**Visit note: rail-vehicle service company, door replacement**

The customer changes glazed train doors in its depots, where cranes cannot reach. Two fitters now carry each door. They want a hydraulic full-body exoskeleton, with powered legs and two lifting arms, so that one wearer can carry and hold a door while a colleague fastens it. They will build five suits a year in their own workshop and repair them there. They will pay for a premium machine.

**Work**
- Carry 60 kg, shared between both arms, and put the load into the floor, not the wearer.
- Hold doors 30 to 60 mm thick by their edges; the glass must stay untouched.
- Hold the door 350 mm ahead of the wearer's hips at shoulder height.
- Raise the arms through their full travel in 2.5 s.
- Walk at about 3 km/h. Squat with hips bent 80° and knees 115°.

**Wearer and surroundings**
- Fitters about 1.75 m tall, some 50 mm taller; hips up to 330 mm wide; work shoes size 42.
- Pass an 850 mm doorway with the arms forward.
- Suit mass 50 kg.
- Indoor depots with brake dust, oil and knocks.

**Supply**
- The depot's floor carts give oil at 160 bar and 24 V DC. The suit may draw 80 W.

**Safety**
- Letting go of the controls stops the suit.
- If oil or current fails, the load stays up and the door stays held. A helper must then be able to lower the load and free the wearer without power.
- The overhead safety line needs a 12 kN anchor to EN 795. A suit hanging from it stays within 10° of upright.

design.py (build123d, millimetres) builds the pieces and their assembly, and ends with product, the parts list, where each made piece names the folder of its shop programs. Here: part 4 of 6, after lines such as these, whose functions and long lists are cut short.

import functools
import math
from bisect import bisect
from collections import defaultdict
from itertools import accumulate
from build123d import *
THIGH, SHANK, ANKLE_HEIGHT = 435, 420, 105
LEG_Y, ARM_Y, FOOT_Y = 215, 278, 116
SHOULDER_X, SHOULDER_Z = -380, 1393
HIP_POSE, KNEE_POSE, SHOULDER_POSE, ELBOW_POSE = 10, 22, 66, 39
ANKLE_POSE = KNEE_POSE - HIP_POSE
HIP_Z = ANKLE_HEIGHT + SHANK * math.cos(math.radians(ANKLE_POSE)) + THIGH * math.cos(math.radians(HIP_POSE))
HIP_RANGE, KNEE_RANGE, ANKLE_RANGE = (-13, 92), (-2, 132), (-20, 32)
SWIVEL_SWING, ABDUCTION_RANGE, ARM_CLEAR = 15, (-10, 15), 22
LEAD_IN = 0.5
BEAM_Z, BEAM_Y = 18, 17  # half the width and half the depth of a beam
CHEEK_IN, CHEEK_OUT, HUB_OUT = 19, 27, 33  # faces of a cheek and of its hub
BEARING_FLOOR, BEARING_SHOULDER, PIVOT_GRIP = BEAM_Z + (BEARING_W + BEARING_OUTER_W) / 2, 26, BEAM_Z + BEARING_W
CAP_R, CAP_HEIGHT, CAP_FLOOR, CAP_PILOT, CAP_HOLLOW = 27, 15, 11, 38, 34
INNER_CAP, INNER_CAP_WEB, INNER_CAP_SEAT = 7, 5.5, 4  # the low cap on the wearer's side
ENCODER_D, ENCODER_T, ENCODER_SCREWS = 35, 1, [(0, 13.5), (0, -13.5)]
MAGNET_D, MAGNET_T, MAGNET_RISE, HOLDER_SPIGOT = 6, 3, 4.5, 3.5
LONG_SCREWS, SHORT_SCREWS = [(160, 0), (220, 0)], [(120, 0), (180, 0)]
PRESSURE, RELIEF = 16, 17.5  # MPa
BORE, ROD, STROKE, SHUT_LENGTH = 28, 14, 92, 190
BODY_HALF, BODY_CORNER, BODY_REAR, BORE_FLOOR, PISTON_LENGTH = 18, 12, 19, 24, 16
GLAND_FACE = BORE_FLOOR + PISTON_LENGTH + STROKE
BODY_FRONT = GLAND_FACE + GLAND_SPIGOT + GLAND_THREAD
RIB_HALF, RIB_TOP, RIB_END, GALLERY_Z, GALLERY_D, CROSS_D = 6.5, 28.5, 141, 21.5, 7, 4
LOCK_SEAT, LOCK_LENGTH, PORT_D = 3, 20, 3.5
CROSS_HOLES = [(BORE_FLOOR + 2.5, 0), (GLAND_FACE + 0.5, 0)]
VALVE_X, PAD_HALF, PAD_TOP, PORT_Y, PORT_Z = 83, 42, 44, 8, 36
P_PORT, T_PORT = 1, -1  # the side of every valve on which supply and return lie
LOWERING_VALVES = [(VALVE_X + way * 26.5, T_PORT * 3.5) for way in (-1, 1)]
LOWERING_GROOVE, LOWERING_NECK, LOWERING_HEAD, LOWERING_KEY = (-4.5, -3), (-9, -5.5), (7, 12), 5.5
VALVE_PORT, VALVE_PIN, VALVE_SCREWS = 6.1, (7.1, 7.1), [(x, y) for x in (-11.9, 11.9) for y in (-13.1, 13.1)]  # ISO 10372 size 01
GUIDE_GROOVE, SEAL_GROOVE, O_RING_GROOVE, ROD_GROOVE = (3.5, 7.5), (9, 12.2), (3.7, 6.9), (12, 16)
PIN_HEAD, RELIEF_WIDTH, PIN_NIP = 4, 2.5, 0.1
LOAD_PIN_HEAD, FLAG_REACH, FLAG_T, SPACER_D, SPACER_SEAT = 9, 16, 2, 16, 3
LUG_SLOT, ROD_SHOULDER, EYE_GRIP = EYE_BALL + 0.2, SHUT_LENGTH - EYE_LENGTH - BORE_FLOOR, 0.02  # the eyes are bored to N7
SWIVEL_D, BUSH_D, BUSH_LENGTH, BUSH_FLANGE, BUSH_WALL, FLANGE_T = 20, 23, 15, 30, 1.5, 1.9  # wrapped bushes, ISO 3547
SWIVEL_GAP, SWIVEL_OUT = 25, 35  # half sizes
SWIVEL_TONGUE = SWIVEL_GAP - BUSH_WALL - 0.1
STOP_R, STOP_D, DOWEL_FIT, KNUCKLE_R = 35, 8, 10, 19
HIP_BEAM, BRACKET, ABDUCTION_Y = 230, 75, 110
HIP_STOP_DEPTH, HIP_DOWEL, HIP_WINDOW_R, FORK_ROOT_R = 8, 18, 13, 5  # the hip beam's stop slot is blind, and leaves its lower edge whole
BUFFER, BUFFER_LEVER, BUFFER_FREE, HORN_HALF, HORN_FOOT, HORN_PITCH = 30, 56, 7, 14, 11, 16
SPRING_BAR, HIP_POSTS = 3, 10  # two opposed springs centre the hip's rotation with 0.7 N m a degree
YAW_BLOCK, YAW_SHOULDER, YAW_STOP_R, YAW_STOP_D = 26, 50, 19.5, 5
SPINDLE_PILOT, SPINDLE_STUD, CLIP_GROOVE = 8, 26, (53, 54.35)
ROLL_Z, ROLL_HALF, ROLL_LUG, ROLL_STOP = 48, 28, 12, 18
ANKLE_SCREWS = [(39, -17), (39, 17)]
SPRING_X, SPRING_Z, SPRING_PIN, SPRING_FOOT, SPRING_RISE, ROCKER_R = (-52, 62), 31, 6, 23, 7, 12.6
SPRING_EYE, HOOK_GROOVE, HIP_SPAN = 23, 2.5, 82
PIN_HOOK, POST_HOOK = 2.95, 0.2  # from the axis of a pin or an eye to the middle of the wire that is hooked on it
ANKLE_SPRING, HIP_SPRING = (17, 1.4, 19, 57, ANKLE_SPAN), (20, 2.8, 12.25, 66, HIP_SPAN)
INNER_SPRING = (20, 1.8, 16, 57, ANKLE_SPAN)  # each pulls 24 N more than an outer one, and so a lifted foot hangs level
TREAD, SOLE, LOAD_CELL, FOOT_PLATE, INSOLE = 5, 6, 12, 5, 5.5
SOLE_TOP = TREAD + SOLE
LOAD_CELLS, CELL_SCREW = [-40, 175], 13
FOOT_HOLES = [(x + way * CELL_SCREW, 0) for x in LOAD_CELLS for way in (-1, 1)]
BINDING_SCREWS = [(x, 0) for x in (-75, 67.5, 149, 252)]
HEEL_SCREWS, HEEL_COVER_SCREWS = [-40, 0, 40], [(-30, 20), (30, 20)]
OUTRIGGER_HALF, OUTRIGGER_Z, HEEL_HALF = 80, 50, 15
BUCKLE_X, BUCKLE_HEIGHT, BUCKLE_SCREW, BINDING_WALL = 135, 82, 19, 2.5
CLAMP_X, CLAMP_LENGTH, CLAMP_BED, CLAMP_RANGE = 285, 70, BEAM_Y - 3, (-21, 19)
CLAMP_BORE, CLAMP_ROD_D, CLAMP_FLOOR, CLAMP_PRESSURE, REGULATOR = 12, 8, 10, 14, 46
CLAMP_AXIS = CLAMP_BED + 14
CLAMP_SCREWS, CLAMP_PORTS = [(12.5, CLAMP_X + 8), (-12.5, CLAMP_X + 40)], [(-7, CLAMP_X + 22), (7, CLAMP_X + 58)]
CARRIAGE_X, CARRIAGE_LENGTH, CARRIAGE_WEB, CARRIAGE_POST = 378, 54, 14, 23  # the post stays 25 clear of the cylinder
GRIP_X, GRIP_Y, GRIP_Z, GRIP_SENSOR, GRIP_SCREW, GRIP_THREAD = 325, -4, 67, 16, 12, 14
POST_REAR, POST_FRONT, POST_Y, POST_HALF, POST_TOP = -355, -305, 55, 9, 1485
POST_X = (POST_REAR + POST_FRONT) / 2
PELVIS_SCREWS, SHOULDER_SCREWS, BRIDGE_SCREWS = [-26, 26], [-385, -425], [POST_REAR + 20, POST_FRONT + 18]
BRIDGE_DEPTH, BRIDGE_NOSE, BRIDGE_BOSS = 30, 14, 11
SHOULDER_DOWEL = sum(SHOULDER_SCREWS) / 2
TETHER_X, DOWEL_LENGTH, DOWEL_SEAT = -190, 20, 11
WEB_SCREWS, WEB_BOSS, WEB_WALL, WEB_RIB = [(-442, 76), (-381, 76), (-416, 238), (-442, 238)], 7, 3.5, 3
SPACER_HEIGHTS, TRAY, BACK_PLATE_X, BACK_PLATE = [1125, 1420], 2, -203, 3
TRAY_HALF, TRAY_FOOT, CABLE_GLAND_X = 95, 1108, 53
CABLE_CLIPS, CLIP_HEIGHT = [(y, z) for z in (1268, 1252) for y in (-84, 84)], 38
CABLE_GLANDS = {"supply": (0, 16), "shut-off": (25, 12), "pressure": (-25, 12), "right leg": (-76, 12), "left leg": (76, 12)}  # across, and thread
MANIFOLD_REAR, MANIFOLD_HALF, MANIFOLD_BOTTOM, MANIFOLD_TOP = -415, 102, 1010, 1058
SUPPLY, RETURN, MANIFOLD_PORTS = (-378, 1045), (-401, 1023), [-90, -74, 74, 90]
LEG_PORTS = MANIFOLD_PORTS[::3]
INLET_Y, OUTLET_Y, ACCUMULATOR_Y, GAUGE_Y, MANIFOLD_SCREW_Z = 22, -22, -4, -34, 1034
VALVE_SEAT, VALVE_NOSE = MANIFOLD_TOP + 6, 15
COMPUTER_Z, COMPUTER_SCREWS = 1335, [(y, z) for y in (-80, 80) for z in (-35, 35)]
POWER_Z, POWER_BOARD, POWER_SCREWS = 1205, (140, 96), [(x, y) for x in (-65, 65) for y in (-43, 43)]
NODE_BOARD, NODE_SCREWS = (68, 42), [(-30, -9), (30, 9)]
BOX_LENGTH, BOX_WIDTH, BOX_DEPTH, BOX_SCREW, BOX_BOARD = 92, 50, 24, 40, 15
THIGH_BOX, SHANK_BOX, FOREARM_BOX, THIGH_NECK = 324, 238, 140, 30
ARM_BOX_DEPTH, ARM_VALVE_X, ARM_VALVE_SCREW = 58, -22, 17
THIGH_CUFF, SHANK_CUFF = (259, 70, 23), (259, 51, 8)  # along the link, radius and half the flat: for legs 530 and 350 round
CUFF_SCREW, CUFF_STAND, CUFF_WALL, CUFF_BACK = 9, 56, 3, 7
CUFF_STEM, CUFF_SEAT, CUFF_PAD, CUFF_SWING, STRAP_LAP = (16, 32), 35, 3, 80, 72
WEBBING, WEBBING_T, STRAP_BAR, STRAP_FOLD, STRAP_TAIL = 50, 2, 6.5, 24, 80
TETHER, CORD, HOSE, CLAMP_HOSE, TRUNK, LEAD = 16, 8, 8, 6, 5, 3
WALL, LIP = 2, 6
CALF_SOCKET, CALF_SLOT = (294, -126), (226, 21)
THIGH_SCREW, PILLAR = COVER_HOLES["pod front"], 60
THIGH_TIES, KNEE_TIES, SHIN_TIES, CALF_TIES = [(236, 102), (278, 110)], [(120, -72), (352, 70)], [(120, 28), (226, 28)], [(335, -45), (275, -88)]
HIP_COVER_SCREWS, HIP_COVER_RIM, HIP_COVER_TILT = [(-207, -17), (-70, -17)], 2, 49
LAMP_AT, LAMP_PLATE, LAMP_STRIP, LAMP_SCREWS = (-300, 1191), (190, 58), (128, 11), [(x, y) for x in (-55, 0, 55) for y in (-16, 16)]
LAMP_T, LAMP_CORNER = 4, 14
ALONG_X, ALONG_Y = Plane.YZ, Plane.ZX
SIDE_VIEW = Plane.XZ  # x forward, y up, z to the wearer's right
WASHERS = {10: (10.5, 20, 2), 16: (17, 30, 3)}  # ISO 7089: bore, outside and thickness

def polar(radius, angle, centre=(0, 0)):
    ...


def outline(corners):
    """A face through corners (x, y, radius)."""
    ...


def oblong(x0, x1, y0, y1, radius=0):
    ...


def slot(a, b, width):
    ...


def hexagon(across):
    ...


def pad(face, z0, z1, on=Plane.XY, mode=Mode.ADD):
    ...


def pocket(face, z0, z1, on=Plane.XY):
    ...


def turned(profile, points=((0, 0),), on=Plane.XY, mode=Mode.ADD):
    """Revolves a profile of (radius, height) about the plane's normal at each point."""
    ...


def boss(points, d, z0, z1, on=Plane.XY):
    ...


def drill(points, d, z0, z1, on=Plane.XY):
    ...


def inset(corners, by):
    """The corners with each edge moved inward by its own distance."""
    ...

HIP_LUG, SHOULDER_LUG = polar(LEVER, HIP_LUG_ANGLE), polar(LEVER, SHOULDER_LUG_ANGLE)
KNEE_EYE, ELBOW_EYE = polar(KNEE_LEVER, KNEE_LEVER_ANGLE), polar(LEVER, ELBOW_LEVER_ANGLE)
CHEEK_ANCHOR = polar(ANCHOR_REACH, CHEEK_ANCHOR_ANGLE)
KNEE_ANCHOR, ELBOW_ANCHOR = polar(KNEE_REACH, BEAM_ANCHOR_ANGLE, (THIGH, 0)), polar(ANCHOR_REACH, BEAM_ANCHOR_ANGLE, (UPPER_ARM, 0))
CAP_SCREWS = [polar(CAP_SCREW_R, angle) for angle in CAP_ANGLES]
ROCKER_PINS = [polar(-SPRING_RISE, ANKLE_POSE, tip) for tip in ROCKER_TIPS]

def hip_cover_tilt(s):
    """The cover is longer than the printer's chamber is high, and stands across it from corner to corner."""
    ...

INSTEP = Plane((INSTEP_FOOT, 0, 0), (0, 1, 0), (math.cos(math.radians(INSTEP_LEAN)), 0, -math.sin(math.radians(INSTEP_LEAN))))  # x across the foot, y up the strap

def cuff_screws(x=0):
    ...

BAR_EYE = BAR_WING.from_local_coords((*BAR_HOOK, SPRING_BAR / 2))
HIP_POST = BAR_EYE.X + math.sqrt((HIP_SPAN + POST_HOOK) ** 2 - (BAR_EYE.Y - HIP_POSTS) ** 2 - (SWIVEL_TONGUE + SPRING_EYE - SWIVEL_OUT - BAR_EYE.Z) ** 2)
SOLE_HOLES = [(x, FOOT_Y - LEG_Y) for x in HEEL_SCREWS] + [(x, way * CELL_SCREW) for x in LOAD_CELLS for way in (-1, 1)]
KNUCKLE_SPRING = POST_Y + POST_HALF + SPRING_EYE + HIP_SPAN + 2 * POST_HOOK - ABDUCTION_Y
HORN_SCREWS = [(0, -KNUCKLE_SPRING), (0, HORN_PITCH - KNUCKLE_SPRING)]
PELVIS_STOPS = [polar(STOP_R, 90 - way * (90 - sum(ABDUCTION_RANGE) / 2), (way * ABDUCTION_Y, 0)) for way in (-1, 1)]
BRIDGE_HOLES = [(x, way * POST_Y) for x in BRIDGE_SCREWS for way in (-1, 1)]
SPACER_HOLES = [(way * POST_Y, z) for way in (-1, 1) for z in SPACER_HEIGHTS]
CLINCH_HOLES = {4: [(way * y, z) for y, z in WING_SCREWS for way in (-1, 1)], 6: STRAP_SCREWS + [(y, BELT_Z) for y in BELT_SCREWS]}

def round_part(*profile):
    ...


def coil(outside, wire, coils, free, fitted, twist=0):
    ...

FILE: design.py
def make_inner_spring():
    return coil(*INNER_SPRING)


def make_hip_spring():
    return coil(*HIP_SPRING, twist=90)


def cross_sensor(d, high, radius, thread):
    """A force sensor with four threads right through it, a quarter turn apart."""
    with BuildPart() as sensor:
        turned([(0, 0), (d / 2, 0), (d / 2, high - 1), (d / 2 - 1, high), (0, high)])
        drill([polar(radius, 90 * k) for k in range(4)], thread, 0, high)
    return sensor.part


def make_load_cell():
    return cross_sensor(42, LOAD_CELL, CELL_SCREW, 6)


def make_grip_sensor():
    return cross_sensor(38, GRIP_SENSOR, GRIP_SCREW, 5)


def make_clamp_cylinder():
    """A block cylinder that lies on the bar, with two banjo hose ends on top. The origin is the elbow axis."""
    with BuildPart() as block:
        pad(oblong(CLAMP_BED, CLAMP_AXIS + 14, -BEAM_Z, BEAM_Z, 2), CLAMP_X, CLAMP_X + CLAMP_LENGTH, ALONG_X)
        boss(CLAMP_PORTS, 11, CLAMP_AXIS + 14, CLAMP_AXIS + 33, ALONG_Y)
        for z, x in CLAMP_PORTS:
            boss([(CLAMP_AXIS + 26, z)], 9, x - 20, x, ALONG_X)
        drill([(CLAMP_AXIS, 0)], CLAMP_ROD_D, CLAMP_X + CLAMP_FLOOR, CLAMP_X + CLAMP_LENGTH, ALONG_X)
        drill(CLAMP_SCREWS, 4.5, CLAMP_BED, CLAMP_AXIS + 14, ALONG_Y)
    return block.part


CLAMP_ROD = CARRIAGE_X + CARRIAGE_POST + CLAMP_RANGE[0] - CLAMP_X - CLAMP_FLOOR


def make_clamp_rod():
    r = CLAMP_ROD_D / 2 - 0.02
    return round_part((0, -CLAMP_ROD), (r, -CLAMP_ROD), (r, 0), (3, 0), (3, 11), (0, 11))


def make_clamp_regulator():
    """Screws into the clamp valve's supply port, and takes the hose."""
    return round_part((2, -7), (4, -7), (4, 0), (7, 0), (7, REGULATOR - 14), (5.25, REGULATOR - 12), (5.25, REGULATOR), (2, REGULATOR))


def make_clamp_valve():
    """An in-line solenoid valve: two hose ends toward the elbow, two toward the tool, and the coil beneath. A collar guards the hexagon of its hand release."""
    release = (-21, 0)
    with BuildPart() as valve:
        pad(oblong(-22, 22, -22, 22, 3), 0, 3)
        pad(oblong(-22, 22, -13, 13, 2), 3, 20)
        boss([(-6.5, 11), (6.5, 11)], 10.5, -44, 44, ALONG_X)
        drill([(6.5, 11)], 8, -44, -35, ALONG_X)
        turned([(0, 20), (8, 20), (8, 26), (13, 26), (13, 60), (0, 60)])
        boss([release], 13, 10, 29)
        drill([release], 10, 20, 29)
        pad(Pos(*release) * hexagon(LOWERING_KEY), 20, 27)
        drill([(way * ARM_VALVE_SCREW / 2, way * ARM_VALVE_SCREW) for way in (-1, 1)], 3.4, 0, 3)
    return valve.part


def make_button():
    return round_part((0, 3), (6, 3), (6, 15), (7.5, 15), (7.5, 17), (4.5, 17), (4.5, 19), (0, 19))


def make_clamp_switch():
    return round_part((0, 3), (6, 3), (6, 15), (7.5, 15), (7.5, 17), (2, 18), (3, 24), (0, 25))


def make_stop_button():
    return round_part((0, -38), (11, -38), (11, 0), (15, 0), (15, 8), (9, 8), (9, 16), (20, 16), (20, 24), (12, 30), (0, 30))


def panel_socket(d, high):
    return round_part((0, -14), (8, -14), (8, 0), (d / 2, 0), (d / 2, high - 2), (d / 2 - 2, high), (0, high))


def cable_gland(thread, bore, length=8):
    across = thread + 3
    with BuildPart() as gland:
        turned([(0, -length), (thread / 2, -length), (thread / 2, 0), (across / 2, 0), (across / 2, 15), (bore / 2 + 2, 20), (0, 20)])
        pad(hexagon(across), 0, 4)
        pad(hexagon(across), 8, 14)
        drill([(0, 0)], bore, -length, 20)
    return gland.part


def make_cable_clip():
    with BuildPart() as clip:
        boss([(0, 0)], 8, 0, CLIP_HEIGHT - 4)
        boss([(0, CLIP_HEIGHT)], 12, -4.5, 4.5, ALONG_X)
        drill([(0, CLIP_HEIGHT)], TRUNK + 0.5, -4.5, 4.5, ALONG_X)
        drill([(0, 0)], 4, 0, 10)
    return clip.part


def make_light_strip():
    length, width = LAMP_STRIP
    with BuildPart() as strip:
        pad(slot(((width - length) / 2, 0), ((length - width) / 2, 0), width), 0, LAMP_T)
    return strip.part


def make_computer():
    with BuildPart() as case:
        pad(oblong(-88, 88, -48, 48, 3), 0, 8)
        pad(oblong(-72, 72, -48, 48, 3), 8, 34)
        for k in range(-4, 5):
            pad(oblong(14 * k - 1.5, 14 * k + 1.5, -46, 46), 34, 44)
        drill(COMPUTER_SCREWS, 4, 0, 8)
    return case.part


def make_ratchet():
    with BuildPart() as buckle:
        pad(oblong(-9, 9, -26, 26, 3), 0, 2)
        pad(oblong(-11, 11, -13, 13, 3), 2, 11)
        drill([(0, way * BUCKLE_SCREW) for way in (-1, 1)], 3.4, 0, 2)
    return buckle.part


def make_buckle():
    """A side-release buckle that lies on its straps at z = 0. Each end is a ladder lock, round whose bar the webbing is drawn tight."""
    with BuildPart() as buckle:
        pad(oblong(-36, 36, -30, 30, 6), 0, STRAP_BAR)
        pocket(oblong(-4, 4, -18, 18, 2), 0, STRAP_BAR)
        for way in (-1, 1):
            bar = oblong(-0.1, STRAP_BAR + 0.1, way * STRAP_FOLD, way * 40, 2.4)
            pocket(oblong(-1, STRAP_BAR + 1, way * (STRAP_FOLD - 4), way * (STRAP_FOLD + 2.5)) - bar, -WEBBING / 2 - 0.5, WEBBING / 2 + 0.5, ALONG_Y)
    return buckle.part


def make_d_ring():
    """Its straight bar lies across the origin."""
    shape = [(-1.75, -19, 4), (38, -18.2, 14), (38, 18.2, 14), (-1.75, 19, 4)]
    with BuildPart() as ring:
        pad(outline(shape) - outline(inset(shape, [3.5] * 4)), 0, 3)
    return ring.part


# ================================================================ Assembly
# Every thread in metal that has no locking nut goes in with medium thread-locker.
PLACES, BODIES = defaultdict(list), {"back frame": []}
JOINS, JOINTS, STOPS, LOOPS, DRIVES, SPRINGS, BENDS, TOOLS, CABLES, FLOWS = ([] for _ in range(10))
SIDES = {"right": 1, "left": -1}
SOLES = {"right": "Sole plate", "left": "Sole plate left"}
UP, DOWN, FORE, AFT, OVER, UNDER = (0, 0, 1), (0, 0, -1), (1, 0, 0), (-1, 0, 0), (0, 1, 0), (0, -1, 0)
Z_TO_X, Z_TO_Y = Rot(0, 90, 0), Rot(-90, 0, 0)
TURN_OVER, HALF_TURN, WORLD = Rot(180, 0, 0), Rot(0, 0, 180), Location()
FRAME = "back frame"


def link(x, y, z, angle):
    """A link's axes, with X at this angle forward of straight down."""
    return Plane((x, y, z), (math.sin(math.radians(angle)), 0, -math.cos(math.radians(angle))), (0, -1, 0)).location


def facing(way):
    """Leaves a piece as it is, or turns it over about X."""
    return WORLD if way > 0 else TURN_OVER


def point(place, at=(0, 0, 0)):
    return [round(v, 3) for v in (place * Pos(*at)).position]


def direction(place, way):
    return [round(v, 5) for v in (place * Pos(*way)).position - place.position]


class Bench:
    """A row of assembly steps: the whole robot's, or those of a group that is built aside."""

    groups = 0

    def __init__(self, name=""):
        Bench.groups += 1
        self.name, self.steps = f"{name} {Bench.groups}", []

    def fit(self, piece, body, *places, way=UP, travel=40, path=None, on=None, join="press"):
        """Puts copies of a piece in, each from a way in its own axes; "on" is the copy that they are joined to."""
        names, last = [], None
        for place in places:
            names.append(name := copy(piece, body, place))
            step = {"path": [direction(place, move) for move in path]} if path else {"from": direction(place, way), "travel": travel}
            if step == last:
                self.steps[-1]["put"].append(name)
            else:
                self.steps.append({"put": [name], **step})
            last = step
            if on:
                JOINS.append([name, on, join])
        return names if len(names) > 1 else names[0]

    def screws(self, size, body, face, points, z=0, travel=40):
        return self.fit(f"Screw {size}", body, *[face * Pos(x, y, z) for x, y in points], travel=travel)

    def unit(self, names, place, way, travel):
        self.steps.append({"put": names, "from": direction(place, way), "travel": travel})

    def take(self, group, place, way, travel, then=None):
        self.steps.append({"group": group.name, "steps": group.steps})
        if then:
            self.steps.append({"put": [f"@{group.name}"], "path": [direction(place, [travel * v for v in way]), direction(place, then)]})
        else:
            self.unit([f"@{group.name}"], place, way, travel)


def copy(piece, body, place):
    PLACES[piece].append(place)
    BODIES.setdefault(body, []).append(name := f"{piece}-{len(PLACES[piece])}")
    return name


def hinge(name, on, moves, place, axis, span, **words):
    JOINTS.append({"name": name, "type": "hinge", "on": on, "moves": moves, "at": point(place), "axis": direction(place, axis), "range": list(span), **words})

def end_stops(name, span, *between):
    STOPS.extend({"joint": name, "at": end, "between": list(between)} for end in span)


def from_pose(span, pose):
    return span[0] - pose, span[1] - pose


def spring(bench, piece, body, start, other, end, pin, side=None):
    """An extension spring from hook to hook; the first lies on its own body. It is stretched and put on from the end of its pins, or from a side."""
    way = Vector(end) - Vector(start)
    name = copy(piece, body, Plane(start, Vector(pin).cross(way), way).location)
    bench.unit([name], WORLD, side or pin, 30)
    SPRINGS.append({"copy": name, "from": [body, start], "to": [other, end]})


def bushed(name, piece, body, place, mouths, bush="Swivel bush"):
    """A piece with a bush pressed into each end of its bore."""
    group = Bench(name)
    part = group.fit(piece, body, place)
    group.fit(bush, body, *mouths, travel=25, on=part)
    return group, part


def swivel_mouths(axis):
    return [axis * facing(way) * Pos(0, 0, SWIVEL_TONGUE) for way in (1, -1)]


def pinned(bench, piece, body, axis, half, thread, under_nut=None):
    """A headed pin along Z through a fork of this half width, with its washer and nut."""
    shoulder = axis * TURN_OVER * Pos(0, 0, half)
    pin = bench.fit(piece, body, axis * Pos(0, 0, half), travel=2 * half + 15)
    bench.fit(under_nut or f"Washer M{thread}", body, shoulder, travel=15)
    bench.fit(f"Nut M{thread}", body, shoulder * Pos(0, 0, WASHERS[thread][2]), travel=12)
    return pin


def swivel(bench, body, axis, stop, seats, sprung=False):
    """Pin and stop dowel of a swivel whose axis is Z. Returns both. A sprung one has a short dowel in each arm of its fork: the stop above, the spring bar's key below."""
    axle = pinned(bench, "Swivel pin", body, axis, SWIVEL_OUT, 16, "Spring bar" if sprung else None)
    if sprung:
        pins = bench.fit("Spring dowel", body, stop * Pos(0, 0, SWIVEL_OUT - HIP_DOWEL), stop * TURN_OVER * Pos(0, 0, SWIVEL_GAP), travel=25)
    else:
        pins = [bench.fit("Stop dowel", body, stop * TURN_OVER * Pos(0, 0, -SWIVEL_OUT), way=DOWN, travel=92)]
    JOINS.extend([pin, plate, "press"] for pin in pins for plate in seats)
    return axle, pins[0]


def magnet(bench, body, head, pin):
    holder = bench.fit("Magnet holder", body, head, travel=10, on=pin, join="glue")
    bench.fit("Magnet", body, head * Pos(0, 0, MAGNET_RISE), travel=10, on=holder, join="glue")


def pivot(bench, cheeks, upper, lower, place, way, eye=None):
    """Two cheeks of the lower link on the tongue of the upper; the magnet looks the way given."""
    for side, piece in zip((1, -1), cheeks):
        group, face = Bench("cheek"), place * facing(side)
        plate = group.fit(piece, lower, face if cheeks[0] == cheeks[1] else place)
        rings = [copy("Bearing outer ring", lower, face), copy("Bearing inner ring", upper, face)]
        group.unit(rings, face, DOWN, 15)
        JOINS.append([rings[0], plate, "press"])
        if eye:
            group.fit("Eye spacer", lower, place * Pos(*eye) * facing(side) * Pos(0, 0, LUG_SLOT / 2), way=DOWN, travel=10, on=plate)
        bench.take(group, face, UP, 12, then=(60, 0, 0))
    face = place * facing(way)
    pin = bench.fit("Pivot pin", upper, face, travel=80)
    bench.fit("Locknut", upper, face * TURN_OVER * Pos(0, 0, PIVOT_GRIP), travel=15)
    magnet(bench, upper, face * Pos(0, 0, PIVOT_GRIP + PIN_HEAD), pin)


def cap(bench, body, face, encoder=True, ring=None):
    seat_face = face * Pos(0, 0, HUB_OUT)
    bench.fit("Encoder cap" if encoder else "Hub cap", body, seat_face, travel=25)
    if encoder:
        bench.fit("Encoder board", body, seat_face * Pos(0, 0, CAP_FLOOR), travel=15)
        bench.screws("M2.5x6", body, seat_face, ENCODER_SCREWS, CAP_FLOOR + ENCODER_T, 15)
    if ring:
        bench.fit(ring, body, face)
    bench.screws("M3x25", body, seat_face, CAP_SCREWS, CAP_HEIGHT + 2 * bool(ring))


def inner_cap(bench, body, face, padded=False):
    seat_face = face * Pos(0, 0, HUB_OUT)
    lid = bench.fit("Inner cap", body, seat_face, travel=15)
    bench.screws("M3x12", body, seat_face, CAP_SCREWS, INNER_CAP_SEAT, 20)
    if padded:
        bench.fit("Hip pad", body, seat_face * Pos(0, 0, INNER_CAP), travel=10, on=lid, join="glue")


def beam(bench, piece, body, place, screws):
    name = bench.fit(piece, body, place, way=FORE, travel=170)
    for way in (1, -1):
        bench.fit("Link screw", body, *[place * facing(way) * Pos(*at, CHEEK_OUT) for at in screws], travel=30)
    return name


def pair(kind):
    return f"{kind} right", f"{kind} left"


def anchor(bench, body, link_axes, at, in_lug, way):
    """The load pin through a cylinder's rear eye, with its head the way given. Returns where its lead leaves."""
    half, axis = BEAM_Z if in_lug else CHEEK_OUT, link_axes * Pos(*at) * Rot(0, 0, 0 if in_lug else 180) * Rot(0, 90 - 90 * way, 0)
    pinned(bench, "Lug load pin" if in_lug else "Cheek load pin", body, axis, half, 10)
    bench.screws("M4x10", body, axis, [(0, FLAG_REACH)], half + FLAG_T, 15)
    return outlet(body, link_axes, (at[0] + 9, at[1], way * (half + LOAD_PIN_HEAD - 3)), FORE)


def eye_bearing(bench, body, pin_body, place, eye):
    rings = [copy("Eye ring", body, place), copy("Eye ball", pin_body, place)]
    bench.unit(rings, place, UP, 20)
    JOINS.append([rings[0], eye, "press"])


def cylinder(bench, joint, piece, roll, rear_body, rear, rod_body, front, rod_in_lug, way, hosed, force):
    """Builds a cylinder aside, sets it between two links and pins its rod. Returns the place of its body."""
    to = (rear.inverse() * front).position
    axes = rear * Rot(0, 0, math.degrees(math.atan2(to.Y, to.X)))
    out, place, barrel, rod = to.length - SHUT_LENGTH, axes * roll, f"{joint} barrel", f"{joint} rod"
    along, eye = place * Z_TO_X, axes * Pos(to.length, 0, 0)
    group, piston, nose, rod_end = Bench("cylinder"), Bench("piston"), Bench("gland"), Bench("rod eye")
    body = group.fit(piece, barrel, place)
    eye_bearing(group, barrel, rear_body, axes, body)
    group.fit("Lock valve", barrel, *[place * Pos(VALVE_X + end * LOCK_SEAT, 0, GALLERY_Z) * Z_TO_X * facing(end) for end in (1, -1)], travel=70, on=body)
    group.fit("Cross plug", barrel, place * Pos(VALVE_X, P_PORT * BODY_HALF, GALLERY_Z) * Z_TO_Y, travel=10, on=body)
    group.fit("Gallery plug", barrel, place * Pos(RIB_END, 0, GALLERY_Z) * Z_TO_X, travel=15, on=body)
    group.fit("Gallery plug", barrel, place * Pos(BODY_REAR, 0, GALLERY_Z) * Z_TO_X * TURN_OVER, travel=6, on=body)
    group.fit("Cross plug", barrel, *[place * Pos(x, y, RIB_TOP) for x, y in CROSS_HOLES], travel=10, on=body)
    ram = piston.fit("Piston rod", rod, along * Pos(0, 0, BORE_FLOOR + out))
    piston.fit("Rod plug", rod, along * Pos(0, 0, BORE_FLOOR + out + LEAD_IN) * TURN_OVER, travel=20, on=ram)
    seal = piston.fit("Piston seal", rod, along * Pos(0, 0, BORE_FLOOR + out), way=DOWN, travel=15)
    piston.fit("Guide ring", rod, along * Pos(0, 0, BORE_FLOOR + out), way=DOWN, travel=10)
    seat_face = along * Pos(0, 0, GLAND_FACE)
    gland = nose.fit("Gland", barrel, seat_face)
    nose.fit("Back-up ring", barrel, seat_face, way=DOWN, travel=8)
    nose.fit("Gland O-ring", barrel, seat_face * Pos(0, 0, O_RING_GROOVE[0] + 1.1), way=DOWN, travel=8)
    nose.fit("Rod seal", barrel, seat_face, travel=15)
    nose.fit("Wiper", barrel, seat_face, travel=8, on=gland)
    piston.take(nose, place, FORE, out + 45)
    ring = rod_end.fit("Rod eye", rod, eye)
    eye_bearing(rod_end, rod, rod_body, eye, ring)
    piston.take(rod_end, place, FORE, 20)
    group.take(piston, place, FORE, BODY_FRONT)
    for at in LOWERING_VALVES:
        needle, mouth = Bench("lowering screw"), place * Pos(*at, PAD_TOP)
        needle.fit("Lowering screw", barrel, mouth)
        needle.fit("Lowering O-ring", barrel, mouth * Pos(0, 0, sum(LOWERING_GROOVE) / 2), way=DOWN, travel=16)
        group.take(needle, place, UP, 20)
    group.fit("Servo valve", barrel, place * Pos(VALVE_X, 0, PAD_TOP), travel=10)
    group.screws("M4x20", barrel, place * Pos(VALVE_X, 0, PAD_TOP), VALVE_SCREWS, 13, 25)
    for end in (1, -1):
        group.fit("Hose end" if end in hosed else "Port plug", barrel, *[place * Pos(VALVE_X + end * PAD_HALF, y, PORT_Z) * Z_TO_X * facing(end) for y in (-PORT_Y, PORT_Y)], travel=10)
    bench.take(group, axes, way, 70)
    pinned(bench, "Lug pin" if rod_in_lug else "Cheek pin", rod_body, eye, BEAM_Z if rod_in_lug else CHEEK_OUT, 10)
    travel = (round(-out, 2), round(STROKE - out, 2))
    JOINTS.append({"name": f"{joint} anchor", "type": "hinge", "on": rear_body, "moves": barrel, "at": point(axes), "axis": direction(axes, UP)})
    JOINTS.append({"name": f"{joint} stroke", "type": "slide", "on": barrel, "moves": rod, "at": point(seat_face), "axis": direction(place, FORE), "range": list(travel)})
    STOPS.extend({"joint": f"{joint} stroke", "at": end, "between": [ram, other]} for end, other in zip(travel, (body, gland)))
    LOOPS.append({"between": [rod, rod_body], "at": point(eye), "axis": direction(axes, UP)})
    DRIVES.append({"joint": f"{joint} stroke", "by": [body, ram], **force})
    turned_joint = next(axis for axis in JOINTS if axis["name"] == joint)
    turned_joint["holds_by"] = [body, seal]  # it is the oil that holds, shut in by these two and the lock valves
    if "after" in turned_joint:
        JOINTS[-1]["after"] = turned_joint["after"]
    for side, chamber in ((-1, BORE_FLOOR + 1), (1, GLAND_FACE - 2)):
        FLOWS.append({"of": "hydraulic oil", "bar": 10 * PRESSURE, "in": point(place, (VALVE_X + side * VALVE_PORT, 0, PAD_TOP - 2)), "out": point(place, (chamber, 0, 9.5)), "bore": 3})
    return place


def node(bench, piece, body, place):
    group = Bench("node")
    group.fit(piece, body, place)
    board = place * Pos(0, 0, BOX_BOARD) * TURN_OVER
    group.fit("Node board", body, board, travel=25)
    group.screws("2.9x9.5", body, board, [(x, -y) for x, y in NODE_SCREWS], 1.6, 25)
    bench.take(group, place, UP, 30)
    bench.screws("M4x10", body, place, [(way * BOX_SCREW, 0) for way in (-1, 1)], 4, 70 if piece == "Forearm box" else 35)
    return board


def half_covers(bench, kind, body, place, tie_points):
    for piece, way in zip(pair(kind), (UP, DOWN)):
        bench.fit(piece, body, place, way=way, travel=60)
    bench.screws("4.2x16", body, place, tie_points, 4, 70)


def leg_cuff(bench, kind, body, face, size):
    place = face * Pos(size[0], 0, 0)
    shell = bench.fit(f"{kind} cuff", body, place, way=DOWN, travel=40)
    bench.fit("Screw M6x50", body, *[place * TURN_OVER * Pos(*at, BEAM_Z + CUFF_SEAT) for at in cuff_screws()], path=[(0, 0, 128), (0, 150, 0)])
    for piece in ("pad", "strap"):  # both hold by hook-and-loop tape, and the strap peels open to let the leg in
        bench.fit(f"{kind} {piece}", body, place * Pos(0, 0, -CUFF_STAND - CUFF_BACK - size[1]), way=FORE, travel=WEBBING + 5, on=shell, join="glue")


def rating(area, speed, working=PRESSURE, most=RELIEF):
    """Newtons at the working pressure less 5% of seal friction, and at the relief valve's setting."""
    return {"rated": round(0.95 * working * area, -1), "peak": round(most * area, -1), "speed": speed}


# With 60 kg the least in hand is at the ends of the ranges: 275 N m for 235 at the raised shoulder, and 160 for 120 at the knee in a full squat.
# Eased by a few degrees, a lowering screw lets a loaded shoulder down; with both of its screws open, a helper moves a joint by hand.
# A valve passes 7 L/min at a drop of 70 bar, and 9.9 at the 140 that a swinging leg leaves it: 260 mm/s, which is 300 degrees a second at the knee.
PISTON_AREA, RING_AREA = math.pi * BORE**2 / 4, math.pi * (BORE**2 - ROD**2) / 4
RATINGS = {"hip": rating(PISTON_AREA, 200), "knee": rating(PISTON_AREA, 260), "shoulder": rating(RING_AREA, 50), "elbow": rating(PISTON_AREA, 50), "clamp": rating(math.pi * CLAMP_BORE**2 / 4, 20, CLAMP_PRESSURE, CLAMP_PRESSURE)}


def build_frame(bench):
    pelvis, yoke = Pos(POST_X, 0, HIP_Z) * ALONG_X.location, Pos(0, 0, SHOULDER_Z)
    plates = [bench.fit("Pelvis plate", FRAME, pelvis * Pos(0, 0, -SWIVEL_OUT))]
    for y in (-POST_Y, POST_Y):
        group = Bench("post")
        post = group.fit("Back post", FRAME, Pos(0, y, 0) * SIDE_VIEW.location)
        group.fit("Frame dowel", FRAME, *[at * facing(way) * Pos(0, 0, SWIVEL_GAP - DOWEL_SEAT) for at in (pelvis * Pos(y, 0), yoke * Pos(SHOULDER_DOWEL, y)) for way in (1, -1)], travel=15, on=post)
        bench.take(group, WORLD, FORE, 40)
    plates.append(bench.fit("Pelvis plate", FRAME, pelvis * Pos(0, 0, SWIVEL_GAP)))
    yokes = []
    for way in (-1, 1):
        bench.screws("M8x25", FRAME, pelvis * facing(way), [(y, z) for y in (-POST_Y, POST_Y) for z in PELVIS_SCREWS], SWIVEL_OUT, 30)
        yokes.append(bench.fit("Shoulder plate", FRAME, yoke * facing(way) * Pos(0, 0, SWIVEL_GAP), travel=20))
        bench.screws("M8x25", FRAME, yoke * facing(way), [(x, y) for x in SHOULDER_SCREWS for y in (-POST_Y, POST_Y)], SWIVEL_OUT, 30)
        if way < 0:
            bench.fit("Shoulder web", FRAME, yoke, yoke * TURN_OVER, way=AFT, travel=110)
        bench.fit("Jaw screw", FRAME, *[yoke * facing(way) * Pos(x, side * y, SWIVEL_OUT) for x, y in WEB_SCREWS for side in (-1, 1)], travel=30)
    top = Pos(0, 0, POST_TOP)
    bench.fit("Tether bridge", FRAME, top)
    bench.screws("M8x45", FRAME, top, BRIDGE_HOLES, BRIDGE_DEPTH, 50)
    bench.fit("Eye bolt", FRAME, top * Pos(TETHER_X, 0, BRIDGE_DEPTH), travel=25)
    bench.fit("Nut M12", FRAME, top * Pos(TETHER_X, 0, BRIDGE_DEPTH - BRIDGE_NOSE) * TURN_OVER, travel=25)
    return plates, yokes


def build_services(bench):
    (px, pz), (tx, tz) = SUPPLY, RETURN
    block = Bench("manifold")
    block.fit("Manifold", FRAME, WORLD)
    for way in (1, -1):
        block.fit("Port plug", FRAME, *[Pos(x, way * MANIFOLD_HALF, z) * Z_TO_Y * facing(way) for x, z in (SUPPLY, RETURN)], travel=10)
    block.fit("Hose end", FRAME, *[Pos(POST_REAR, y, z) * Z_TO_X for z in (pz, tz) for y in LEG_PORTS], travel=10)
    block.fit("Hose end", FRAME, *[Pos(x, y, MANIFOLD_TOP) for x in (px, tx) for y in MANIFOLD_PORTS], travel=10)
    block.fit("Pressure sensor", FRAME, Pos(px, GAUGE_Y, MANIFOLD_TOP), travel=10)
    block.fit("Shut off valve", FRAME, Pos(px, INLET_Y, VALVE_SEAT), travel=35)
    block.fit("Relief valve", FRAME, Pos(MANIFOLD_REAR, OUTLET_Y, pz) * Z_TO_X * TURN_OVER, travel=35)
    block.fit("Accumulator", FRAME, Pos(POST_REAR, ACCUMULATOR_Y, pz) * Z_TO_X, travel=15)
    block.fit("Inlet filter", FRAME, Pos(px, INLET_Y, MANIFOLD_BOTTOM) * TURN_OVER, travel=15)
    block.fit("Return coupling", FRAME, Pos(tx, OUTLET_Y, MANIFOLD_BOTTOM) * TURN_OVER, travel=15)
    bench.take(block, WORLD, AFT, 130)
    bench.fit("Screw M6x70", FRAME, *[Pos(MANIFOLD_REAR, y, MANIFOLD_SCREW_Z) * Z_TO_X * TURN_OVER for y in (-POST_Y, POST_Y)], travel=75)

    rack, face = Bench("tray"), Pos(POST_FRONT, 0, 0) * ALONG_X.location
    tray = rack.fit("Tray", FRAME, face)
    rack.fit("Standoff", FRAME, *[face * Pos(y, POWER_Z + z, 0) for y, z in POWER_SCREWS], way=DOWN, travel=12, on=tray)
    rack.fit("Power board", FRAME, face * Pos(0, POWER_Z, 8), travel=15)
    rack.screws("M3x6", FRAME, face * Pos(0, POWER_Z, 9.6), POWER_SCREWS, travel=15)
    rack.fit("Computer", FRAME, face * Pos(0, COMPUTER_Z, TRAY), travel=15)
    rack.screws("M4x10", FRAME, face * Pos(0, COMPUTER_Z, 0) * TURN_OVER, COMPUTER_SCREWS, travel=15)
    for y, size in CABLE_GLANDS.values():
        under = Pos(POST_FRONT + CABLE_GLAND_X, y, TRAY_FOOT)
        rack.fit("Cord gland" if size > 12 else "Cable gland", FRAME, under * Pos(0, 0, TRAY), travel=12)
        rack.fit("Socket nut" if size > 12 else "Gland nut", FRAME, under * TURN_OVER, travel=10)
    rack.fit("Cable clip", FRAME, *[face * Pos(*at, TRAY) for at in CABLE_CLIPS], travel=15)
    rack.screws("M4x10", FRAME, face * TURN_OVER, [(y, -z) for y, z in CABLE_CLIPS], travel=15)
    bench.take(rack, face, UP, 40)
    bench.fit("Spacer", FRAME, *[face * Pos(y, z, TRAY) for y, z in SPACER_HOLES], travel=20)
    back = Pos(BACK_PLATE_X, 0, 0) * ALONG_X.location
    group = Bench("back plate")
    plate = group.fit("Back plate", FRAME, back)
    for d, points in CLINCH_HOLES.items():
        group.fit(f"Clinch nut M{d}", FRAME, *[back * Pos(*at) * TURN_OVER for at in points], travel=10, on=plate)
    bench.take(group, back, UP, 20)
    bench.screws("M6x12", FRAME, back, SPACER_HOLES, BACK_PLATE, 20)
    return plate


def build_foot(bench, side, s, ankle):
    foot, floor = f"{side} foot", Pos(ankle.position.X, -s * FOOT_Y, 0)
    lying = lambda z, thick: floor * Pos(0, 0, z + thick / 2) * facing(s) * Pos(0, 0, -thick / 2)
    heel, group = link(ankle.position.X, -s * LEG_Y, 0, 90), Bench("foot")
    sole = group.fit(SOLES[side], foot, floor * Pos(0, 0, TREAD))
    bracket = group.fit("Heel bracket", foot, heel, way=OVER, travel=10)
    group.fit("Load cell", foot, *[floor * Pos(x, 0, SOLE_TOP) for x in LOAD_CELLS], travel=10)
    group.screws("M6x16", foot, floor * Pos(0, 0, TREAD) * TURN_OVER, [(x, -s * y) for x, y in SOLE_HOLES], travel=20)
    group.fit("Tread", foot, lying(0, TREAD), way=(0, 0, -s), travel=10, on=sole, join="glue")
    group.fit("Foot plate", foot, floor * Pos(0, 0, SOLE_TOP + LOAD_CELL), travel=10)
    top = floor * Pos(0, 0, SOLE_TOP + LOAD_CELL + FOOT_PLATE)
    group.screws("M6x16", foot, top, FOOT_HOLES, travel=20)
    binding = group.fit("Binding", foot, top, travel=10)
    group.screws("M4x8", foot, top, BINDING_SCREWS, INSOLE - 3, 20)
    group.fit("Ratchet buckle", foot, top * Pos(BUCKLE_X, 0, BUCKLE_HEIGHT), travel=10)
    group.screws("2.9x9.5", foot, top * Pos(BUCKLE_X, 0, BUCKLE_HEIGHT), [(0, way * BUCKLE_SCREW) for way in (-1, 1)], 2, 15)
    group.fit("Spring pin", foot, *[heel * Pos(x, SPRING_FOOT, 0) for x in SPRING_X], way=(0, 0, s), travel=60, on=bracket)
    bench.take(group, WORLD, DOWN, 40)
    axis = heel * Pos(0, ROLL_Z, 0) * Z_TO_X
    pinned(bench, "Roll pin", foot, axis, ROLL_HALF + 2 + ROLL_LUG, 10)
    return heel, bracket, binding


def build_leg(bench, side, s, plates):
    knuckle, hip, thigh, shank, ankle, fork, foot = (f"{side} {name}" for name in ("knuckle", "hip", "thigh", "shank", "ankle", "ankle fork", "foot"))
    free = {"after": {f"{side} hip": 50, f"{side} knee": 50}}
    at_hip = link(0, -s * LEG_Y, HIP_Z, 90)
    at_thigh = at_hip * Rot(0, 0, HIP_POSE - 90)
    at_shank = at_thigh * Pos(THIGH, 0, 0) * Rot(0, 0, -KNEE_POSE)
    at_ankle = at_shank * Pos(SHANK, 0, 0)
    at_fork = at_ankle * Rot(0, 0, ANKLE_POSE)
    swing = (-SWIVEL_SWING, SWIVEL_SWING)

    # Hip abduction and rotation
    centre = Pos(POST_X, -s * ABDUCTION_Y, HIP_Z)
    group, block = bushed("knuckle", "Hip knuckle", knuckle, centre * facing(s), swivel_mouths(centre * Z_TO_X))
    group.fit("Spring post", knuckle, post := centre * Pos(0, -s * KNUCKLE_SPRING, SWIVEL_OUT), travel=15)
    horn = group.fit("Hip horn", knuckle, under := centre * Rot(0, 0, 90 - 90 * s), way=DOWN, travel=10)
    group.fit("Screw M8x25", knuckle, *[under * Pos(*at, -SWIVEL_OUT - HORN_FOOT) * TURN_OVER for at in HORN_SCREWS], travel=45)
    BENDS.append([bench.fit("Hip buffer", FRAME, Pos(POST_X, -s * (POST_Y + POST_HALF), HIP_Z - BUFFER_LEVER) * Z_TO_Y * facing(-s), travel=15), horn])
    bench.take(group, WORLD, (0, -s, 0), 80)
    y, z = PELVIS_STOPS[s < 0]
    _, pin = swivel(bench, FRAME, centre * Z_TO_X, Pos(POST_X, y, HIP_Z + z) * Z_TO_X, plates)
    hinge(f"{side} hip abduction", FRAME, knuckle, centre, (-s, 0, 0), ABDUCTION_RANGE, **free)
    end_stops(f"{side} hip abduction", ABDUCTION_RANGE, pin, block)
    bench.fit("Spring post", FRAME, eye := Pos(POST_X, -s * (POST_Y + POST_HALF), HIP_Z + SWIVEL_OUT + SPRING_EYE) * Z_TO_Y * facing(-s) * Rot(0, 0, 90), travel=12)
    spring(bench, "Hip spring", FRAME, point(eye, (0, 0, SPRING_EYE + POST_HOOK)), knuckle, point(post, (0, s * POST_HOOK, SPRING_EYE)), FORE, UP)
    upright = Pos(-HIP_BEAM, -s * LEG_Y, HIP_Z)
    group, arm = bushed("hip", "Hip beam", hip, at_hip, swivel_mouths(upright))
    bench.take(group, WORLD, FORE, 80)
    _, pin = swivel(bench, knuckle, upright, upright * Pos(STOP_R, 0, 0), [block], sprung=True)
    for way in (-1, 1):
        lean = math.degrees(math.atan2(way * (HIP_POSTS - BAR_EYE.Y), HIP_POST - BAR_EYE.X))
        post, eye = (upright * Pos(x, way * y, z) * Rot(0, 0, lean) for x, y, z in ((HIP_POST, HIP_POSTS, -SWIVEL_TONGUE), (BAR_EYE.X, BAR_EYE.Y, -SWIVEL_OUT - BAR_EYE.Z)))
        bench.fit("Spring post", hip, post * TURN_OVER * Rot(0, 0, 90), travel=15)
        spring(bench, "Hip spring", hip, point(post, (-POST_HOOK, 0, -SPRING_EYE)), knuckle, point(eye), DOWN)
    hinge(f"{side} hip rotation", knuckle, hip, upright, (0, 0, -s), swing, **free)
    end_stops(f"{side} hip rotation", swing, pin, arm)

    # Thigh and shank
    pivot(bench, pair("Long cheek"), hip, thigh, at_thigh, s, CHEEK_ANCHOR)
    beam(bench, "Thigh beam", thigh, at_thigh, LONG_SCREWS)
    hinge(f"{side} hip", hip, thigh, at_thigh, UP, from_pose(HIP_RANGE, HIP_POSE))
    pivot(bench, pair("Shank cheek"), thigh, shank, at_shank, s, KNEE_EYE)
    calf = beam(bench, "Shank beam", shank, at_shank, SHORT_SCREWS)
    hinge(f"{side} knee", thigh, shank, at_shank, DOWN, from_pose(KNEE_RANGE, KNEE_POSE))
    hip_ram = cylinder(bench, f"{side} hip", "Leg cylinder", Rot(90, 0, 0), thigh, at_thigh * Pos(*CHEEK_ANCHOR), hip, at_hip * Pos(*HIP_LUG), True, UNDER, (1, -1), RATINGS["hip"])
    gauges = [anchor(bench, thigh, at_thigh, CHEEK_ANCHOR, False, -s)]
    knee_ram = cylinder(bench, f"{side} knee", "Leg cylinder", Rot(90, 0, 0), thigh, at_thigh * Pos(*KNEE_ANCHOR), shank, at_shank * Pos(*KNEE_EYE), False, UNDER, (-1,), RATINGS["knee"])
    gauges.append(anchor(bench, thigh, at_thigh, KNEE_ANCHOR, True, s))

    # Ankle: yaw, flexion and roll
    spindle = at_ankle * Pos(-YAW_SHOULDER, 0, 0) * Z_TO_X * TURN_OVER
    mouths = swivel_mouths(spindle * Pos(0, 0, SWIVEL_GAP))
    bench.fit("Spindle bush", shank, mouths[0] * Pos(0, 0, -BUSH_LENGTH) * TURN_OVER, travel=55, on=calf)
    bench.fit("Swivel bush", shank, mouths[1], travel=25, on=calf)
    group = Bench("ankle")
    rocker = group.fit("Ankle tongue", ankle, at_ankle)
    group.fit("Ankle spindle", ankle, spindle, travel=30)
    pin = group.fit("Ankle dowel", ankle, at_ankle * Pos(12 - YAW_SHOULDER, -YAW_STOP_R, 0) * Z_TO_X * TURN_OVER, travel=20, on=rocker)
    group.fit("Spring pin", ankle, *[at_ankle * Pos(*at) for at in ROCKER_PINS], travel=65, on=rocker)
    bench.take(group, at_ankle, FORE, 65)
    bench.fit("Washer M16", ankle, spindle * Pos(0, 0, 2 * SWIVEL_GAP) * Rot(0, 0, 90), path=[(0, 0, 9), (0, 40, 0)])
    bench.fit("E clip", ankle, spindle * Pos(0, 0, CLIP_GROOVE[0]), way=AFT)
    hinge(f"{side} ankle yaw", shank, ankle, at_ankle, (s, 0, 0), swing, **free)
    end_stops(f"{side} ankle yaw", swing, pin, calf)
    pivot(bench, ("Ankle cheek", "Ankle cheek"), ankle, fork, at_fork, s)
    roll = at_fork * Pos(ANKLE_HEIGHT - ROLL_Z, 0, 0) * Z_TO_Y
    group, block = bushed("roll block", "Roll block", fork, at_fork, [roll * facing(way) * Pos(0, 0, ROLL_HALF) for way in (1, -1)], "Roll bush")
    bench.take(group, at_fork, FORE, 30)
    for way in (1, -1):
        bench.screws("M6x20", fork, at_fork * facing(way), ANKLE_SCREWS, CHEEK_OUT, 25)
    hinge(f"{side} ankle", ankle, fork, at_fork, UP, from_pose(ANKLE_RANGE, ANKLE_POSE), **free)
    end_stops(f"{side} ankle", from_pose(ANKLE_RANGE, ANKLE_POSE), rocker, block)
    heel, bracket, binding = build_foot(bench, side, s, at_ankle)
    hinge(f"{side} ankle roll", fork, foot, roll, (0, 0, s), swing, **free)
    end_stops(f"{side} ankle roll", swing, block, bracket)
    for x in SPRING_X:
        for z in (-SPRING_Z, SPRING_Z):
            spring(bench, "Ankle spring" if s * z > 0 else "Inner spring", foot, point(heel, (x, SPRING_FOOT - PIN_HOOK, z)), ankle, point(heel, (x, ANKLE_HEIGHT + SPRING_RISE + PIN_HOOK, z)), direction(heel, (0, 0, z / SPRING_Z)))

    # Boards, covers and cuffs
    thigh_node = node(bench, "Node box", thigh, at_thigh * Pos(THIGH_BOX, THIGH_NECK, 0) * Z_TO_Y)
    shank_node = node(bench, "Node box", shank, at_shank * Pos(SHANK_BOX, -BEAM_Y, 0) * Z_TO_Y * TURN_OVER)
    half_covers(bench, "Thigh cover", thigh, at_thigh, THIGH_TIES)
    for way in (1, -1):
        bench.screws("M4x12", thigh, at_thigh * facing(way), [THIGH_SCREW], CHEEK_OUT + 4)
    half_covers(bench, "Knee cover", thigh, at_thigh, KNEE_TIES)
    half_covers(bench, "Shin cover", shank, at_shank, SHIN_TIES)
    group = Bench("calf cover")
    group.fit("Calf cover right", shank, at_shank)
    group.fit("Test socket", shank, socket := at_shank * Pos(*CALF_SOCKET) * Z_TO_Y * TURN_OVER, travel=20)
    group.fit("Socket nut", shank, socket * TURN_OVER * Pos(0, 0, WALL), travel=20)
    bench.take(group, at_shank, UP, 70)
    bench.fit("Calf cover left", shank, at_shank, way=DOWN, travel=60)
    bench.screws("4.2x16", shank, at_shank, CALF_TIES, 4, 70)
    cap(bench, thigh, at_thigh * facing(s))
    cap(bench, shank, at_shank * facing(s), ring="Knee ring")
    inner_cap(bench, thigh, at_thigh * facing(-s), padded=True)
    inner_cap(bench, shank, at_shank * facing(-s))
    outer = heel * Rot(0, 90 - 90 * s, 0)
    bench.fit("Heel cover", foot, outer, travel=90)
    bench.screws("M4x12", foot, outer, HEEL_COVER_SCREWS, HEEL_HALF + 4, 60)
    cap(bench, fork, at_fork * facing(s) * HALF_TURN, ring="Ankle ring")
    bench.fit(f"Hip cover {side}", hip, at_hip * hip_cover_tilt(-s), way=direction(hip_cover_tilt(s), (0, 0, s)), travel=70)
    bench.fit("Screw M4x12", hip, *[at_hip * Pos(*at) * facing(s) * Pos(0, 0, BEAM_Z + 4) for at in HIP_COVER_SCREWS], travel=60)
    clip = at_hip * Pos(*HIP_COVER_SCREWS[1]) * Rot(0, 90 + 90 * s, 0) * Pos(0, 0, BEAM_Z)
    bench.fit("Trunk clip", hip, clip, travel=15)
    bench.screws("M4x10", hip, clip, [(0, 0)], 2, 60)
    leg_cuff(bench, "Thigh", thigh, at_thigh * facing(s), THIGH_CUFF)
    leg_cuff(bench, "Shank", shank, at_shank * facing(s), SHANK_CUFF)
    threaded(bench, "Instep strap", foot, PLACES["Binding"][-1] * INSTEP.location * Rot(0, 90 - 90 * s, 0), binding, "sew")
    lay_leg(side, s, {"hip": at_hip, "thigh": at_thigh, "shank": at_shank, "fork": at_fork, "foot": heel}, hip_ram, knee_ram, thigh_node, shank_node, socket, gauges)
